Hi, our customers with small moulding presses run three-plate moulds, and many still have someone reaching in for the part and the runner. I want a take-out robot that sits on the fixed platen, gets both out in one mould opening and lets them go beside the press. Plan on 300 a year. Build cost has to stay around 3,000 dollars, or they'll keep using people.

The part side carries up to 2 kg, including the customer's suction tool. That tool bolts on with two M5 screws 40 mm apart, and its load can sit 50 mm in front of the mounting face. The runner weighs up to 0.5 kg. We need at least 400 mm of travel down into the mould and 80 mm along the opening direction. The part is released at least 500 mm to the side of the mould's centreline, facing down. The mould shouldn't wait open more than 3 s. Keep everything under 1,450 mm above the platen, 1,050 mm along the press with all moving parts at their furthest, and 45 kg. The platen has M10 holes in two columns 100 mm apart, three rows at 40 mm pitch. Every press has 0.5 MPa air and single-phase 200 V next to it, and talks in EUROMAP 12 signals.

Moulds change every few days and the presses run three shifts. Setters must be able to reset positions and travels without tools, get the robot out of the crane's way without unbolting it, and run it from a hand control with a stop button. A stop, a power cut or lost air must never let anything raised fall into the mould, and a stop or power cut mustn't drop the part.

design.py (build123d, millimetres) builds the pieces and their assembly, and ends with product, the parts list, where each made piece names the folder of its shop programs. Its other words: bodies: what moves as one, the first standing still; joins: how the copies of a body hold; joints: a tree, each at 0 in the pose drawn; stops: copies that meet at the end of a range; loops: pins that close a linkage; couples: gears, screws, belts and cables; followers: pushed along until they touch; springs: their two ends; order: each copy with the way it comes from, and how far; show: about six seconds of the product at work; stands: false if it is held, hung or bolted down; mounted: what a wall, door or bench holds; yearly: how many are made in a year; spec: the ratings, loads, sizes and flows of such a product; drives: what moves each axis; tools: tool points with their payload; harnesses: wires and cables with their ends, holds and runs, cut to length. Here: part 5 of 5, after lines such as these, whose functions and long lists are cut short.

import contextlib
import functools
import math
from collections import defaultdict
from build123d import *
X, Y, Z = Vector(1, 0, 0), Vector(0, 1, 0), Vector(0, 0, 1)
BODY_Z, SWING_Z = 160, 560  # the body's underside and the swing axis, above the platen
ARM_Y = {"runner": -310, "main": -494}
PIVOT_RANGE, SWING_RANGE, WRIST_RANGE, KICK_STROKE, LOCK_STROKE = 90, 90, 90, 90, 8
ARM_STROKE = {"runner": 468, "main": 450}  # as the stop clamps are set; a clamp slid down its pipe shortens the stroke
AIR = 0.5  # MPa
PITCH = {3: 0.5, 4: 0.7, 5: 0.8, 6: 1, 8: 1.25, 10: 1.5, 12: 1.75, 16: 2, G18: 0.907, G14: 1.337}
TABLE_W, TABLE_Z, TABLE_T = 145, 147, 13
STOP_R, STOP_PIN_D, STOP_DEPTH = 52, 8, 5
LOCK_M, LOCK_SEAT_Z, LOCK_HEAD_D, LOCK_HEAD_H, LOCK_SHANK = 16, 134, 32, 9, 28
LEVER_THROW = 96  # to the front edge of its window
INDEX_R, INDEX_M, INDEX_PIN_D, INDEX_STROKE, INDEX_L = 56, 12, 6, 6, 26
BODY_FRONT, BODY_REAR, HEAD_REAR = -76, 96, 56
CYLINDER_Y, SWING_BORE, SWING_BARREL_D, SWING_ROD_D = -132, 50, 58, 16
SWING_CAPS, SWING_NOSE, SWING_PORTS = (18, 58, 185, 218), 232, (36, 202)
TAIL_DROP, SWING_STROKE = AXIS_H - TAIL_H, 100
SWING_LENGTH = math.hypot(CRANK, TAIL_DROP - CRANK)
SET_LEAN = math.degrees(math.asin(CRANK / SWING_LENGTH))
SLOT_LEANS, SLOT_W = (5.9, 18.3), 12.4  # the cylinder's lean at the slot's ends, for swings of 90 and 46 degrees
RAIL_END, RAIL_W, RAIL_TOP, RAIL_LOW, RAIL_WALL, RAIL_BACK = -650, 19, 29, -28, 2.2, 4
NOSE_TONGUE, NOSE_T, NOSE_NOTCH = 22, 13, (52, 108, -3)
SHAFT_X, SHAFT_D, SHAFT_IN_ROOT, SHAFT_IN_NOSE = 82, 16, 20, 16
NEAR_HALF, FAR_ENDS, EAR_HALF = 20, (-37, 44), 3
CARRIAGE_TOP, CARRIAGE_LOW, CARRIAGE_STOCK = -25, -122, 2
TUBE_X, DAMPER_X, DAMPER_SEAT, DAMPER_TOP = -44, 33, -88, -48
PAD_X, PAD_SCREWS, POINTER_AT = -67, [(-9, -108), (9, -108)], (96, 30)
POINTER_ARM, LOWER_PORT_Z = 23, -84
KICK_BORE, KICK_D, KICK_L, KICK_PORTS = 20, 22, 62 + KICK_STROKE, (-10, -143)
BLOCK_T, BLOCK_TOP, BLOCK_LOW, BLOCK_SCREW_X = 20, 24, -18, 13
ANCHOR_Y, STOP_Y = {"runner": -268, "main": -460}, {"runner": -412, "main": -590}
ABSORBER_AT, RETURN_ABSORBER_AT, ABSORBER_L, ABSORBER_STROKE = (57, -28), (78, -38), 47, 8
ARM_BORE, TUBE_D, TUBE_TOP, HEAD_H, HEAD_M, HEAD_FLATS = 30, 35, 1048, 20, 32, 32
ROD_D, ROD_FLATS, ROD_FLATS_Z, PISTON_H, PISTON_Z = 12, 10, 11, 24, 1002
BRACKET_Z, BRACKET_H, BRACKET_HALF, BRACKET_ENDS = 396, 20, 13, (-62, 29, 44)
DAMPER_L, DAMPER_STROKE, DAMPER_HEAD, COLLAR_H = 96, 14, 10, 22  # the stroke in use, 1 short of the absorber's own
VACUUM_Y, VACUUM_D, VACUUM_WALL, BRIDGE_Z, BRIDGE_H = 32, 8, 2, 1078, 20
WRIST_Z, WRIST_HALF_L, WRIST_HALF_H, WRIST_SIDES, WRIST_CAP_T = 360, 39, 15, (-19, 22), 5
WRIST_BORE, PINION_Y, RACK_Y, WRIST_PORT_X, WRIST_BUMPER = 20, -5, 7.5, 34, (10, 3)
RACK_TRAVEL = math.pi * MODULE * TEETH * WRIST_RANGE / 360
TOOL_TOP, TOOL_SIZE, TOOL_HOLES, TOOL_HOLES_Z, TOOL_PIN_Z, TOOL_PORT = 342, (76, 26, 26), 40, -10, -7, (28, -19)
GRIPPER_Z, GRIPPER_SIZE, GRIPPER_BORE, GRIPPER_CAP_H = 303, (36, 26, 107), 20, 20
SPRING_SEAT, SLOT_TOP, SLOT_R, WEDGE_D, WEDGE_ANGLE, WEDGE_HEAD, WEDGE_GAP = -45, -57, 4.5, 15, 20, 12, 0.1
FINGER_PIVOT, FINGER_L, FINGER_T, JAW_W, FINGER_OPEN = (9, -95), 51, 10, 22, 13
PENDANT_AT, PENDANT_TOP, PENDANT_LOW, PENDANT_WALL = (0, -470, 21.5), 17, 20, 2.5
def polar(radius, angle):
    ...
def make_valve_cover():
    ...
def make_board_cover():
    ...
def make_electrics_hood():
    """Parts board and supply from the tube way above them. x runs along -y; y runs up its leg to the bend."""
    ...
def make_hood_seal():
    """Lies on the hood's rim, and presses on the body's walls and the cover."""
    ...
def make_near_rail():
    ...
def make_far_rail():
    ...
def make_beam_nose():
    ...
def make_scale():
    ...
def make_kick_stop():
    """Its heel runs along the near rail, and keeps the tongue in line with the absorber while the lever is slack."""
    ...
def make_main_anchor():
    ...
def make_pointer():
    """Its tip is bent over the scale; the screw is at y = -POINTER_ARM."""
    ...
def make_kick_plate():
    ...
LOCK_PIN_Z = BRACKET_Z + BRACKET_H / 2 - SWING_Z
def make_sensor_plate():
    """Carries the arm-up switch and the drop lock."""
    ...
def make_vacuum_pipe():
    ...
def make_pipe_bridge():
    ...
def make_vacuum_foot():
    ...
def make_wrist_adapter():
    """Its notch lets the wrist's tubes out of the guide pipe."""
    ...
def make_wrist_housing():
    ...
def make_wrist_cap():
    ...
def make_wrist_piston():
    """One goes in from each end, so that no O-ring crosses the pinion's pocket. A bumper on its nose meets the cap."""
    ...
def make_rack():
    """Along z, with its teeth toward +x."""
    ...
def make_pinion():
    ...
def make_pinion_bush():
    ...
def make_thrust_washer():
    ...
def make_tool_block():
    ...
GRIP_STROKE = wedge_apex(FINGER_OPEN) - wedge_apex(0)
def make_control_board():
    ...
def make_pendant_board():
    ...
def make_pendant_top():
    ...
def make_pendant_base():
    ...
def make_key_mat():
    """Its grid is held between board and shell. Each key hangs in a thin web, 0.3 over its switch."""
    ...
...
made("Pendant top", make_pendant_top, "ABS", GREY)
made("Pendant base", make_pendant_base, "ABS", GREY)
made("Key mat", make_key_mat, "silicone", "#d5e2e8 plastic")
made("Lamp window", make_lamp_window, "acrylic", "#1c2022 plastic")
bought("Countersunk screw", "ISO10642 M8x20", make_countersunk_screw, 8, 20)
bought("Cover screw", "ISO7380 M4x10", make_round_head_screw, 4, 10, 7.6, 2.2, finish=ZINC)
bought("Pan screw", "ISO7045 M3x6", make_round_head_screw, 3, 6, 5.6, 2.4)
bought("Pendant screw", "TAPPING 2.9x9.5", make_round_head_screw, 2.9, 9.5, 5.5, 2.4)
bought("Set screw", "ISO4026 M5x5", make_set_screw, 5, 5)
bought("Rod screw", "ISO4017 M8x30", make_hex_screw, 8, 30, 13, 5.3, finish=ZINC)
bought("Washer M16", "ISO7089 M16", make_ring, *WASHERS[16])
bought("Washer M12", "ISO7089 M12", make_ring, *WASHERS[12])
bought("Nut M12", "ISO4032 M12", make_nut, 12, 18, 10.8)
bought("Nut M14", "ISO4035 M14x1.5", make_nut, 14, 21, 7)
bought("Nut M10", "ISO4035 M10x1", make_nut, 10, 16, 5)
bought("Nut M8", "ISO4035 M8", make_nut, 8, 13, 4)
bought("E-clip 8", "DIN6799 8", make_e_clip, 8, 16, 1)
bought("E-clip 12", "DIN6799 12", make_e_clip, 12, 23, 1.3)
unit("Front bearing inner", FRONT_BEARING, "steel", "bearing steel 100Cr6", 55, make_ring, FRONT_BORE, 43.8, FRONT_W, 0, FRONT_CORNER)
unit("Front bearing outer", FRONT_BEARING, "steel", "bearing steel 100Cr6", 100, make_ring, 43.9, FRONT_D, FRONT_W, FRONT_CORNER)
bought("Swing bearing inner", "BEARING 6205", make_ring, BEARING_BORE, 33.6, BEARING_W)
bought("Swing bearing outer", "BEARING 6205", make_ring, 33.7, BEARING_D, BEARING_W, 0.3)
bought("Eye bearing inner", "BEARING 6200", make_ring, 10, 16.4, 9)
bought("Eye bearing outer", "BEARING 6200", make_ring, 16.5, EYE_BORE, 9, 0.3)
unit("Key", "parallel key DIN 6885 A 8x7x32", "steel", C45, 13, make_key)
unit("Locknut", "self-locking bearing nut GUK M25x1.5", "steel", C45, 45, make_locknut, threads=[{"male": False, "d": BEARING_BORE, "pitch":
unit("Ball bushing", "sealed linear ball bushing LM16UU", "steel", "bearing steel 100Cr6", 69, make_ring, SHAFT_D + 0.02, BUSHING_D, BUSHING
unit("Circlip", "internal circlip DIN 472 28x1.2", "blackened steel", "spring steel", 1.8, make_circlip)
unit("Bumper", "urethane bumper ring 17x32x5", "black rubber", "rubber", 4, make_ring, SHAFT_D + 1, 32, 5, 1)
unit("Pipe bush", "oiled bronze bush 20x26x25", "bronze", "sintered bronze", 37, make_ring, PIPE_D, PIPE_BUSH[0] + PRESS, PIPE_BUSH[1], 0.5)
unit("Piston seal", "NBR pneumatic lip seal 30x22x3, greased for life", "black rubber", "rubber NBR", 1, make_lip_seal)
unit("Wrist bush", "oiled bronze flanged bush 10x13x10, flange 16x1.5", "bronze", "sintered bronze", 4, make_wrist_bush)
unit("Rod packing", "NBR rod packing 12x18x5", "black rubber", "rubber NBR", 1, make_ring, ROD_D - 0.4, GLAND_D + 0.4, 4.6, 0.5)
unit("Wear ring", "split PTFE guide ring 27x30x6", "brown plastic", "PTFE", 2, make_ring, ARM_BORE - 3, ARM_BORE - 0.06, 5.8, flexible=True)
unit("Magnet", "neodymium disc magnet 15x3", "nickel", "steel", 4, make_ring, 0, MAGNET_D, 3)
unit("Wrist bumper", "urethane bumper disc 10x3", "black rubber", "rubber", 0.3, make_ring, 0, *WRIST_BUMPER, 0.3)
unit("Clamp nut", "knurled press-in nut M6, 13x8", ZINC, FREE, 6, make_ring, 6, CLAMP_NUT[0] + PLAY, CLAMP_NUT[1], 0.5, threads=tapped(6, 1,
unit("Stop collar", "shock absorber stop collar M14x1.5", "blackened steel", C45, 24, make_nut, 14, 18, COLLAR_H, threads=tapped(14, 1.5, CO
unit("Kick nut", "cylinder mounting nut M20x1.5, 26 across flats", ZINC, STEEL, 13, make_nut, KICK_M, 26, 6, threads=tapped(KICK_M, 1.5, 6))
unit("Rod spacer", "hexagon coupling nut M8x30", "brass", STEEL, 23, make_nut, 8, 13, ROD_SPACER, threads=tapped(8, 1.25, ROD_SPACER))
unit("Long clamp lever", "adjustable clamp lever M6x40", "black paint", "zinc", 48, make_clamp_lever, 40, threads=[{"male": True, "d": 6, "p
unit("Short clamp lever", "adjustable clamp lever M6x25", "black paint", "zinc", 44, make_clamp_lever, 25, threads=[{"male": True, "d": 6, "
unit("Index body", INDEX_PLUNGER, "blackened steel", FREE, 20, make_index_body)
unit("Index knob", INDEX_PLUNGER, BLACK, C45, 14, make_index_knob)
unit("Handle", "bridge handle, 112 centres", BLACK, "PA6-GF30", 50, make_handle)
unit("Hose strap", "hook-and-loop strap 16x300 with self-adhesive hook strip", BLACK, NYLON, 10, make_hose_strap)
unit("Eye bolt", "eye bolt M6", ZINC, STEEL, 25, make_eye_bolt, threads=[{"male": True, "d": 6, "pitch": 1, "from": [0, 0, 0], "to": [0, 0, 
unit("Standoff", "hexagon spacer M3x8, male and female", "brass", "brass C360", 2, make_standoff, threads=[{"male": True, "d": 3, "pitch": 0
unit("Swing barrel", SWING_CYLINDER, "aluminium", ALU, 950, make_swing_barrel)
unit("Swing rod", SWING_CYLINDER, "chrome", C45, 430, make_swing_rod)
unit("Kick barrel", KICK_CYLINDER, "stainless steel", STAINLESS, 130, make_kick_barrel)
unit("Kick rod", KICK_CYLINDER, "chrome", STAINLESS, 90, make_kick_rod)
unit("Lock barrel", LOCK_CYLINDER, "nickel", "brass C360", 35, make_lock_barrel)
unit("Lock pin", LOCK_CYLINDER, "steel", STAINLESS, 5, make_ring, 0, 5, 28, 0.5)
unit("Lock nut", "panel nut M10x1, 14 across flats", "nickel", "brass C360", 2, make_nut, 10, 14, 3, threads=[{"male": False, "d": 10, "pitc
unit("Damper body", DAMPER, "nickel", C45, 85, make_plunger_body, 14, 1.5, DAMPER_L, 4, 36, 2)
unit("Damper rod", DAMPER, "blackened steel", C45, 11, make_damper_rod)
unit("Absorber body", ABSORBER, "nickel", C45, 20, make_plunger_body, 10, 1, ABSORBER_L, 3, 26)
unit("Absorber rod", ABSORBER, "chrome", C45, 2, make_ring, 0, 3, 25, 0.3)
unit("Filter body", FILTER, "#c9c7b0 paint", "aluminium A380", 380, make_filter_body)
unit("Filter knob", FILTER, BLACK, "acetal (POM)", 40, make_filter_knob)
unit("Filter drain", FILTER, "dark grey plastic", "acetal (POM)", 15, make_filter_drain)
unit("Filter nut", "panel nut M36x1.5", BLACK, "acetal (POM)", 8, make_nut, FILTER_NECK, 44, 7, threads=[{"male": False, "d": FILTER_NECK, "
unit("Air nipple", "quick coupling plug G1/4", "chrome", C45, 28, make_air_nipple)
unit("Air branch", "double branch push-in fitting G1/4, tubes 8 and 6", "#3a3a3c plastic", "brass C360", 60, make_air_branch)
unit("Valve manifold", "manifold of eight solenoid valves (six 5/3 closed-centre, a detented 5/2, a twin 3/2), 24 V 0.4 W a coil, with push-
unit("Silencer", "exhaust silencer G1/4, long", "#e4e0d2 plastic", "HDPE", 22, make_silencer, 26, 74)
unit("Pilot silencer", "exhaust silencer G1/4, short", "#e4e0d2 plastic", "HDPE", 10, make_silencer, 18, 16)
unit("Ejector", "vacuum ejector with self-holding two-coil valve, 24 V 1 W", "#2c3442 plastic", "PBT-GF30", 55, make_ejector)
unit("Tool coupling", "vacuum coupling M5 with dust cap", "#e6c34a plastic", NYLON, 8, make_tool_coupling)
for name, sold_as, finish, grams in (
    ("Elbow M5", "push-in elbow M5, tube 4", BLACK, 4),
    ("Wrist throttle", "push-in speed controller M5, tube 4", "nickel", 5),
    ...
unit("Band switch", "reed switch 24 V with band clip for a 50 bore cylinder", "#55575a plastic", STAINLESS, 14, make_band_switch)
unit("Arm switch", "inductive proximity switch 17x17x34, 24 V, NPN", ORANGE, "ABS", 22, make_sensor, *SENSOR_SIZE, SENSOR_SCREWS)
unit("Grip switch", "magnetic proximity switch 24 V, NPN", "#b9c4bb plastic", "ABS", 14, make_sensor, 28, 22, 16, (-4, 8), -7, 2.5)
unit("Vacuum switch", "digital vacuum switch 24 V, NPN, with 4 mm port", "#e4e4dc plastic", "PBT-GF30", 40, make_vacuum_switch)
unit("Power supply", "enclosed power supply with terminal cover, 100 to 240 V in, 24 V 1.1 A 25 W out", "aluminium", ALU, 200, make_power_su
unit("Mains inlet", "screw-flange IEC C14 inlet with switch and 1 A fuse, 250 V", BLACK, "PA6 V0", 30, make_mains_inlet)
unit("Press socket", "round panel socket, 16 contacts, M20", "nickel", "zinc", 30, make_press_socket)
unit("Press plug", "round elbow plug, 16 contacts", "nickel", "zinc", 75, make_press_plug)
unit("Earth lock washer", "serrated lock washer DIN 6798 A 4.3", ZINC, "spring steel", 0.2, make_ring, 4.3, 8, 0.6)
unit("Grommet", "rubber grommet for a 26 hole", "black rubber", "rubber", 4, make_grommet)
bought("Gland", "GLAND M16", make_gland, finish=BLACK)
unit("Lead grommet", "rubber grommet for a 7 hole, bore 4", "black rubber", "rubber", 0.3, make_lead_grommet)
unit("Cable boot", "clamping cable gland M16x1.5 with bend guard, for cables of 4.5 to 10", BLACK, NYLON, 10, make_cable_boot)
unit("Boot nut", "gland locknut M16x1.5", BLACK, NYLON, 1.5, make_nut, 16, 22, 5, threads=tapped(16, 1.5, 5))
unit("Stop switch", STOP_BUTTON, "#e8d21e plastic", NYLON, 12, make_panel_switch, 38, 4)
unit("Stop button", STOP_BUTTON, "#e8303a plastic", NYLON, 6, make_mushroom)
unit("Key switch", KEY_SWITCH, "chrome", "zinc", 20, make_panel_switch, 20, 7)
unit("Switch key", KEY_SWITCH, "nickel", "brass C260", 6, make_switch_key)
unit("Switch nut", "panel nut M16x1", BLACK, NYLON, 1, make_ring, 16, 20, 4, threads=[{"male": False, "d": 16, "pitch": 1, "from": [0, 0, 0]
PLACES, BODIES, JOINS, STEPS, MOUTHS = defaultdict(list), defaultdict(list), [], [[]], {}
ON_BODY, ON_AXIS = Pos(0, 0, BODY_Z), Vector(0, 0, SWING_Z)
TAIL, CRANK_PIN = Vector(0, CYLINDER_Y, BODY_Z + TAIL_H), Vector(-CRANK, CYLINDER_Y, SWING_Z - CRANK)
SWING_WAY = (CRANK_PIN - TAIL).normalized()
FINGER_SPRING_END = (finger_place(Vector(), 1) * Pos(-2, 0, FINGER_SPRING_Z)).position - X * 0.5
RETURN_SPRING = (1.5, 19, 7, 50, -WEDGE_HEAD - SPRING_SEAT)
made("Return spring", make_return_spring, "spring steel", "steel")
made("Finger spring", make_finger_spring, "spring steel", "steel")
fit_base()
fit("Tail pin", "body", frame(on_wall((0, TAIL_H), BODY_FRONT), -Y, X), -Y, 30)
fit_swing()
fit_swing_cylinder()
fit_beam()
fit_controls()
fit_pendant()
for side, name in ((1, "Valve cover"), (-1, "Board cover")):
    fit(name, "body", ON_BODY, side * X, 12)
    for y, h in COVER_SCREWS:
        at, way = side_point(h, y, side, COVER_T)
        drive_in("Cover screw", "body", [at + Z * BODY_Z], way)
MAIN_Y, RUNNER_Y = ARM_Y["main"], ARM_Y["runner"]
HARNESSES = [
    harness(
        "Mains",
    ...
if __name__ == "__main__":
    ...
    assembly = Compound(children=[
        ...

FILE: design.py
        *[place * SHAPES["Screw M5x16"]() for place in PLACES["Screw M5x16"]],  # Screw M5x16
        *[place * make_sensor_plate() for place in PLACES["Sensor plate"]],  # Sensor plate
        *[place * SHAPES["Lock barrel"]() for place in PLACES["Lock barrel"]],  # Lock barrel
        *[place * SHAPES["Lock pin"]() for place in PLACES["Lock pin"]],  # Lock pin
        *[place * SHAPES["Lock nut"]() for place in PLACES["Lock nut"]],  # Lock nut
        *[place * SHAPES["Arm switch"]() for place in PLACES["Arm switch"]],  # Arm switch
        *[place * SHAPES["Screw M4x10"]() for place in PLACES["Screw M4x10"]],  # Screw M4x10
        PLACES["Kick plate"][0] * make_kick_plate(),  # Kick plate-1
        *[place * SHAPES["Kick barrel"]() for place in PLACES["Kick barrel"]],  # Kick barrel
        *[place * SHAPES["Kick rod"]() for place in PLACES["Kick rod"]],  # Kick rod
        *[place * SHAPES["Kick nut"]() for place in PLACES["Kick nut"]],  # Kick nut
        *[place * SHAPES["Nut M8"]() for place in PLACES["Nut M8"]],  # Nut M8
        PLACES["Rod spacer"][0] * SHAPES["Rod spacer"](),  # Rod spacer-1
        PLACES["Rod screw"][0] * SHAPES["Rod screw"](),  # Rod screw-1
        *[place * make_kick_stop() for place in PLACES["Kick stop"]],  # Kick stop
        PLACES["Main anchor"][0] * make_main_anchor(),  # Main anchor-1
        PLACES["Vacuum foot"][0] * make_vacuum_foot(),  # Vacuum foot-1
        PLACES["Vacuum pipe"][0] * make_vacuum_pipe(),  # Vacuum pipe-1
        PLACES["Pipe bridge"][0] * make_pipe_bridge(),  # Pipe bridge-1
        *[place * SHAPES["Set screw"]() for place in PLACES["Set screw"]],  # Set screw
        PLACES["Wrist housing"][0] * make_wrist_housing(),  # Wrist housing-1
        PLACES["Wrist bush"][0] * SHAPES["Wrist bush"](),  # Wrist bush-1
        PLACES["Rack"][0] * make_rack(),  # Rack-1
        PLACES["Pinion"][0] * make_pinion(),  # Pinion-1
        PLACES["Pinion bush"][0] * make_pinion_bush(),  # Pinion bush-1
        *[place * make_wrist_piston() for place in PLACES["Wrist piston"]],  # Wrist piston
        *[place * SHAPES["Wrist bumper"]() for place in PLACES["Wrist bumper"]],  # Wrist bumper
        *[place * SHAPES["O-ring 21x1.5"]() for place in PLACES["O-ring 21x1.5"]],  # O-ring 21x1.5
        *[place * make_wrist_cap() for place in PLACES["Wrist cap"]],  # Wrist cap
        *[place * SHAPES["Screw M3x10"]() for place in PLACES["Screw M3x10"]],  # Screw M3x10
        *[place * SHAPES["Wrist throttle"]() for place in PLACES["Wrist throttle"]],  # Wrist throttle
        PLACES["Wrist adapter"][0] * make_wrist_adapter(),  # Wrist adapter-1
        *[place * SHAPES["Screw M5x55"]() for place in PLACES["Screw M5x55"]],  # Screw M5x55
        PLACES["Thrust washer"][0] * make_thrust_washer(),  # Thrust washer-1
        PLACES["Tool block"][0] * make_tool_block(),  # Tool block-1
        PLACES["Dowel 3x24"][0] * SHAPES["Dowel 3x24"](),  # Dowel 3x24-1
        PLACES["Tool coupling"][0] * SHAPES["Tool coupling"](),  # Tool coupling-1
        PLACES["Beam nose"][0] * make_beam_nose(),  # Beam nose-1
        *[place * SHAPES["Dowel 5x16"]() for place in PLACES["Dowel 5x16"]],  # Dowel 5x16
        PLACES["Near rail"][0] * make_near_rail(),  # Near rail-1
        *[place * SHAPES["Screw M6x25"]() for place in PLACES["Screw M6x25"]],  # Screw M6x25
        *[place * SHAPES["Screw M6x16"]() for place in PLACES["Screw M6x16"]],  # Screw M6x16
        PLACES["Far rail"][0] * make_far_rail(),  # Far rail-1
        PLACES["Scale"][0] * make_scale(),  # Scale-1
        PLACES["Hose strap"][0] * SHAPES["Hose strap"](),  # Hose strap-1
        *[place * make_pointer() for place in PLACES["Pointer"]],  # Pointer
        *[place * SHAPES["Pan screw"]() for place in PLACES["Pan screw"]],  # Pan screw
        PLACES["Valve manifold"][0] * SHAPES["Valve manifold"](),  # Valve manifold-1
        PLACES["Silencer"][0] * SHAPES["Silencer"](),  # Silencer-1
        PLACES["Pilot silencer"][0] * SHAPES["Pilot silencer"](),  # Pilot silencer-1
        PLACES["Power supply"][0] * SHAPES["Power supply"](),  # Power supply-1
        PLACES["Earth lock washer"][0] * SHAPES["Earth lock washer"](),  # Earth lock washer-1
        PLACES["Earth screw"][0] * SHAPES["Earth screw"](),  # Earth screw-1
        PLACES["Electrics hood"][0] * make_electrics_hood(),  # Electrics hood-1
        PLACES["Hood seal"][0] * make_hood_seal(),  # Hood seal-1
        *[place * SHAPES["Lead grommet"]() for place in PLACES["Lead grommet"]],  # Lead grommet
        *[place * SHAPES["Standoff"]() for place in PLACES["Standoff"]],  # Standoff
        PLACES["Control board"][0] * make_control_board(),  # Control board-1
        PLACES["Mains inlet"][0] * SHAPES["Mains inlet"](),  # Mains inlet-1
        *[place * SHAPES["Screw M3x8"]() for place in PLACES["Screw M3x8"]],  # Screw M3x8
        PLACES["Press socket"][0] * SHAPES["Press socket"](),  # Press socket-1
        PLACES["Press plug"][0] * SHAPES["Press plug"](),  # Press plug-1
        PLACES["Grommet"][0] * SHAPES["Grommet"](),  # Grommet-1
        PLACES["Gland"][0] * SHAPES["Gland"](),  # Gland-1
        PLACES["Ejector"][0] * SHAPES["Ejector"](),  # Ejector-1
        PLACES["Handle"][0] * SHAPES["Handle"](),  # Handle-1
        *[place * SHAPES["Eye bolt"]() for place in PLACES["Eye bolt"]],  # Eye bolt
        PLACES["Inlet elbow"][0] * SHAPES["Inlet elbow"](),  # Inlet elbow-1
        PLACES["Vacuum switch"][0] * SHAPES["Vacuum switch"](),  # Vacuum switch-1
        PLACES["Filter body"][0] * SHAPES["Filter body"](),  # Filter body-1
        PLACES["Filter knob"][0] * SHAPES["Filter knob"](),  # Filter knob-1
        PLACES["Filter drain"][0] * SHAPES["Filter drain"](),  # Filter drain-1
        PLACES["Air nipple"][0] * SHAPES["Air nipple"](),  # Air nipple-1
        PLACES["Air branch"][0] * SHAPES["Air branch"](),  # Air branch-1
        PLACES["Filter nut"][0] * SHAPES["Filter nut"](),  # Filter nut-1
        PLACES["Pendant top"][0] * make_pendant_top(),  # Pendant top-1
        PLACES["Lamp window"][0] * make_lamp_window(),  # Lamp window-1
        PLACES["Stop switch"][0] * SHAPES["Stop switch"](),  # Stop switch-1
        PLACES["Stop button"][0] * SHAPES["Stop button"](),  # Stop button-1
        *[place * SHAPES["Switch nut"]() for place in PLACES["Switch nut"]],  # Switch nut
        PLACES["Key switch"][0] * SHAPES["Key switch"](),  # Key switch-1
        PLACES["Switch key"][0] * SHAPES["Switch key"](),  # Switch key-1
        PLACES["Key mat"][0] * make_key_mat(),  # Key mat-1
        PLACES["Pendant board"][0] * make_pendant_board(),  # Pendant board-1
        PLACES["Boot nut"][0] * SHAPES["Boot nut"](),  # Boot nut-1
        PLACES["Cable boot"][0] * SHAPES["Cable boot"](),  # Cable boot-1
        PLACES["Pendant base"][0] * make_pendant_base(),  # Pendant base-1
        *[place * SHAPES["Pendant screw"]() for place in PLACES["Pendant screw"]],  # Pendant screw
        PLACES["Valve cover"][0] * make_valve_cover(),  # Valve cover-1
        *[place * SHAPES["Cover screw"]() for place in PLACES["Cover screw"]],  # Cover screw
        PLACES["Board cover"][0] * make_board_cover(),  # Board cover-1
    ])


def threads_of(name):
    """The threads noted on a piece while it was built."""
    notes = [f for f in SHAPES[name]().features if f["kind"] in ("tap", "thread")]
    return [{"male": f.get("male", False), "d": f["d"], "pitch": f["pitch"], "from": list(f["at"]), "to": list(f["at"] + f["way"] * f["depth"])} for f in notes]


def joint(name, kind, on, moves, at, axis, span, **more):
    return {"name": name, "type": kind, "on": on, "moves": moves, "at": list(at), "axis": list(axis), **({"range": list(span)} if span else {}), **more}


def push(bore, rod=0):
    """A cylinder's force in newtons."""
    return round(AIR * math.pi / 4 * (bore**2 - rod**2))


def swing_at(lean):
    """The swing that the cylinder's stroke gives at a setting of the angle pin, and the lever at its end."""
    x, z = polar(SWING_LENGTH, 90 - lean)
    crank, long = math.hypot(x, TAIL_DROP - z), SWING_LENGTH + SWING_STROKE
    angle = math.acos((crank**2 + TAIL_DROP**2 - long**2) / (2 * crank * TAIL_DROP))
    return math.degrees(angle - math.asin(x / crank)), TAIL_DROP * crank * math.sin(angle) / long


def return_force(stroke):
    """The gripper's return spring, in newtons."""
    wire, outside, coils, free, fitted = RETURN_SPRING
    return round(80000 * wire**4 / (8 * (outside - wire) ** 3 * coils) * (free - fitted + stroke))


WRIST_AXIS = Vector(0, ARM_Y["main"] + PINION_Y, WRIST_Z)
GRIPPER_TOP = Vector(0, ARM_Y["runner"], GRIPPER_Z)
KICK_SET = {which: ARM_Y[which] - NEAR_HALF - STOP_Y[which] - BLOCK_T / 2 for which in ARM_Y}  # the strokes as the stops are set
STOP_ROOM = {"runner": STOP_Y["runner"] - ANCHOR_Y["main"] - BLOCK_T, "main": STOP_Y["main"] - BLOCK_T / 2 - RAIL_END - NOSE_TONGUE}
SWING_SET, FULL_SWING = math.floor(swing_at(SET_LEAN)[0]), round(SET_LEAN - SLOT_LEANS[0], 1)
SWING_TORQUE = round(push(SWING_BORE) * swing_at(SLOT_LEANS[0])[1] / 1000)  # swung right out, where the weight pulls hardest

JOINTS = [
    joint("index", "slide", "base", "index", (-INDEX_R, 0, TABLE_Z - TABLE_T), -Z, (0, INDEX_STROKE), holds_by=["Index knob-1", "Index body-1"]),  # its own spring holds it in
    joint("pivot", "hinge", "base", "body", Z * TABLE_Z, Z, (0, PIVOT_RANGE), holds_by=["Swivel plate-1", "Pedestal-1"], after={"pivot lock": -LEVER_THROW, "index": INDEX_STROKE}),
    joint("pivot lock", "screw", "base", "pivot lock", Z * TABLE_Z, Z, (-LEVER_THROW, 0), pitch=PITCH[LOCK_M], holds_by=["Washer M16-1", "Pedestal-1"]),
    joint("swing", "hinge", "body", "beam", ON_AXIS + Y * BODY_FRONT, Y, (0, SWING_RANGE), after={"swing setting": FULL_SWING}),
    # The angle pin slides in its curved slot while its nut is slack
    joint("swing setting", "hinge", "beam", "angle pin", TAIL, Y, (round(SET_LEAN - SLOT_LEANS[1], 1), FULL_SWING), holds_by=["Angle pin-1", "Swing plate-1"]),
    joint("cylinder lean", "hinge", "body", "swing cylinder", TAIL, Y, None),
    joint("cylinder stroke", "slide", "swing cylinder", "swing rod", TAIL + SWING_WAY * SWING_NOSE, SWING_WAY, (0, SWING_STROKE)),  # its cushioned ends stop the swing
    joint("pendant", "slide", "base", "pendant", PENDANT_AT, -X, (0, 190), loose=True),
]
DRIVES = [{"joint": "swing", "by": ["Swing barrel-1", "Swing rod-1"], "rated": SWING_TORQUE, "peak": SWING_TORQUE, "speed": 150}]
FOLLOWERS = []
STOPS = [{"joint": "pivot", "at": angle, "between": [f"{dowel(STOP_PIN_D, 16)}-1", "Pedestal-1"]} for angle in (0, PIVOT_RANGE)]

for n, which in enumerate(ARM_Y, 1):
    at, carriage = Y * ARM_Y[which] + ON_AXIS, f"{which} carriage"
    JOINTS += [
        joint(f"{which} stop", "slide", "beam", f"{which} stop", (SHAFT_X, STOP_Y[which], SWING_Z), -Y, (-KICK_SET[which], STOP_ROOM[which]), holds_by=[f"Kick stop-{n}", "Kick shaft-1"]),
        joint(f"{which} kick", "slide", "beam", carriage, at + X * SHAFT_X, -Y, (0, KICK_STROKE), after={f"{which} stop": KICK_STROKE - KICK_SET[which]}),
        joint(f"{which} absorber", "slide", carriage, f"{which} absorber", at + Vector(ABSORBER_AT[0], -NEAR_HALF, ABSORBER_AT[1]), Y, (0, ABSORBER_STROKE)),
        joint(f"{which} return absorber", "slide", "beam", f"{which} return absorber", at + Vector(RETURN_ABSORBER_AT[0], NEAR_HALF, RETURN_ABSORBER_AT[1]), -Y, (0, ABSORBER_STROKE)),
        joint(f"{which} lock", "slide", carriage, f"{which} lock", at + Vector(PAD_X, 0, LOCK_PIN_Z), -X, (0, LOCK_STROKE)),
        joint(f"{which} arm", "slide", carriage, f"{which} arm", at + Z * CARRIAGE_TOP, -Z, (0, ARM_STROKE[which]), after={f"{which} lock": LOCK_STROKE}),
        *[joint(f"{which} {end} damper", "slide", carriage, f"{which} {end} damper", at + Vector(DAMPER_X, 0, DAMPER_SEAT), -Z, (0, DAMPER_STROKE)) for end in ("rise", "drop")],
    ]
    DRIVES += [
        {"joint": f"{which} kick", "by": [f"Kick rod-{n}", f"Kick barrel-{n}"], "rated": push(KICK_BORE, 8), "peak": push(KICK_BORE), "speed": 400},
        {"joint": f"{which} arm", "by": [f"Cylinder tube-{n}", f"Piston-{n}"], "rated": push(ARM_BORE, ROD_D), "peak": push(ARM_BORE), "speed": 1500},
        {"joint": f"{which} lock", "by": [f"Lock barrel-{n}", f"Lock pin-{n}"], "rated": 35, "peak": 40, "speed": 100},
    ]
    STOPS += [
        {"joint": f"{which} kick", "at": 0, "between": [f"Carriage-{n}", f"Absorber body-{2 * n - 1}"]},
        {"joint": f"{which} arm", "at": 0, "between": [f"End bracket-{n}", f"Stop collar-{n}"]},
        {"joint": f"{which} arm", "at": ARM_STROKE[which], "between": [f"Stop clamp-{n}", f"Carriage-{n}"]},
    ]
    FOLLOWERS += [  # the absorbers' own springs push their rods out
        {"joint": f"{which} absorber", "between": [f"Absorber rod-{2 * n}", f"Kick stop-{n}"], "toward": -1},
        {"joint": f"{which} return absorber", "between": [f"Absorber rod-{2 * n - 1}", f"Carriage-{n}"], "toward": 1},
        {"joint": f"{which} rise damper", "between": [f"Damper rod-{2 * n - 1}", f"End bracket-{n}"], "toward": 1},
        {"joint": f"{which} drop damper", "between": [f"Damper rod-{2 * n}", f"Stop clamp-{n}"], "toward": -1},
    ]
JOINTS += [
    joint("wrist", "hinge", "main arm", "wrist", WRIST_AXIS, Z, (0, WRIST_RANGE)),  # turns the tool's face to +x, which the swing turns down
    joint("wrist rack", "slide", "main arm", "wrist rack", (0, ARM_Y["main"] + RACK_Y, WRIST_Z), -X, (0, RACK_TRAVEL)),
    joint("grip", "slide", "runner arm", "wedge", GRIPPER_TOP, -Z, (0, round(GRIP_STROKE, 1))),
]
DRIVES += [
    {"joint": "wrist rack", "by": ["Wrist housing-1", "Wrist piston-1"], "rated": push(WRIST_BORE), "peak": push(WRIST_BORE), "speed": 52},  # 1.6 N m at the pinion
    {"joint": "grip", "by": ["Gripper body-1", "Gripper piston-1"], "rated": push(GRIPPER_BORE) - return_force(GRIP_STROKE), "peak": push(GRIPPER_BORE) - return_force(0), "speed": 200},
]
STOPS += [{"joint": "wrist rack", "at": at, "between": [f"Wrist bumper-{n}", f"Wrist cap-{n}"]} for n, at in ((1, RACK_TRAVEL), (2, 0))]
for n, (side, name) in enumerate(((1, "near finger"), (-1, "far finger")), 1):
    JOINTS.append(joint(name, "hinge", "runner arm", name, GRIPPER_TOP + Vector(side * FINGER_PIVOT[0], 0, FINGER_PIVOT[1]), side * Y, (0, FINGER_OPEN)))
    FOLLOWERS.append({"joint": name, "between": [f"Roller-{n}", "Wedge-1"], "toward": -1})

if __name__ == "__main__":
    for name in PLACES:
        if threads_of(name):
            PIECES[name]["threads"] = threads_of(name)

product = {
    "name": "Twin-arm swing take-out robot",
    "yearly": 300,
    "pieces": PIECES,
    "bodies": BODIES,
    "joins": JOINS,
    "joints": JOINTS,
    "drives": DRIVES,
    "followers": FOLLOWERS,
    "stops": STOPS,
    "loops": [{"between": ["swing rod", "angle pin"], "at": list(CRANK_PIN), "axis": list(Y)}],
    "couples": [{"follows": "wrist", "drive": "wrist rack", "ratio": WRIST_RANGE / RACK_TRAVEL, "between": ["Pinion-1", "Rack-1"]}],
    "springs": [
        {"copy": "Return spring-1", "from": ["runner arm", list(GRIPPER_TOP + Z * SPRING_SEAT)], "to": ["wedge", list(GRIPPER_TOP - Z * WEDGE_HEAD)]},
        {"copy": "Finger spring-1", "from": ["near finger", [FINGER_SPRING_END.X, ARM_Y["runner"], FINGER_SPRING_END.Z]], "to": ["far finger", [-FINGER_SPRING_END.X, ARM_Y["runner"], FINGER_SPRING_END.Z]]},
    ],
    "tools": [
        {"on": "Tool block-1", "at": [0, WRIST_AXIS.Y - TOOL_SIZE[1] / 2, TOOL_TOP + TOOL_HOLES_Z], "payload_kg": 2},
        {"on": "Gripper body-1", "at": list(GRIPPER_TOP + Z * (FINGER_PIVOT[1] - FINGER_L)), "payload_kg": 0.5},
    ],
    "harnesses": HARNESSES,
    "order": STEPS[0],
    "stands": False,
    "mounted": ["Pedestal-1"],  # by six M10 bolts that belong to the press
    "show": [
        {"move": {"main lock": LOCK_STROKE, "runner lock": LOCK_STROKE, "runner kick": KICK_SET["runner"]}, "seconds": 0.3},  # the runner arm waits kicked out
        {"move": {"main arm": 200, "runner arm": 135}, "seconds": 0.6},
        {"move": {"main kick": KICK_SET["main"], "runner kick": 0}, "seconds": 0.4},  # to the part on the moving half, and to the runner on the fixed half
        {"move": {"grip": round(GRIP_STROKE, 1)}, "seconds": 0.3},
        {"move": {"main kick": 0, "runner kick": KICK_SET["runner"]}, "seconds": 0.4},
        {"move": {"main arm": 0, "runner arm": 0}, "seconds": 0.6},
        {"move": {"swing": SWING_SET, "swing setting": 0}, "seconds": 0.8},
        {"move": {"main arm": ARM_STROKE["main"], "runner arm": ARM_STROKE["runner"]}, "seconds": 0.7},
        {"move": {"wrist rack": RACK_TRAVEL, "grip": 0}, "seconds": 0.4},
        {"move": {"wrist rack": 0}, "seconds": 0.3},
        {"move": {"main arm": 0, "runner arm": 0}, "seconds": 0.7},
        {"move": {"swing": 0, "swing setting": 0, "runner kick": 0}, "seconds": 0.8},
    ],
    "spec": {
        "grams": 37000,
        "volts": 200,
        "watts": 25,
        "flows": [
            {"of": "air", "bar": 10 * AIR, "in": [TUBE_X, MAIN_Y + 5, TUBE_TOP + HEAD_H / 2], "out": [TUBE_X, MAIN_Y, TUBE_TOP - HEAD_H], "bore": 4},
            {"of": "air", "bar": 10 * AIR, "in": [TUBE_X, MAIN_Y + 11, SWING_Z + LOWER_PORT_Z], "out": [TUBE_X, MAIN_Y + 10, SWING_Z]},
            {"of": "air", "in": [0, MAIN_Y + VACUUM_Y, BRACKET_Z + 6], "out": [0, MAIN_Y + VACUUM_Y, BRIDGE_Z + 15], "bore": 2.5},
        ],
    },
}
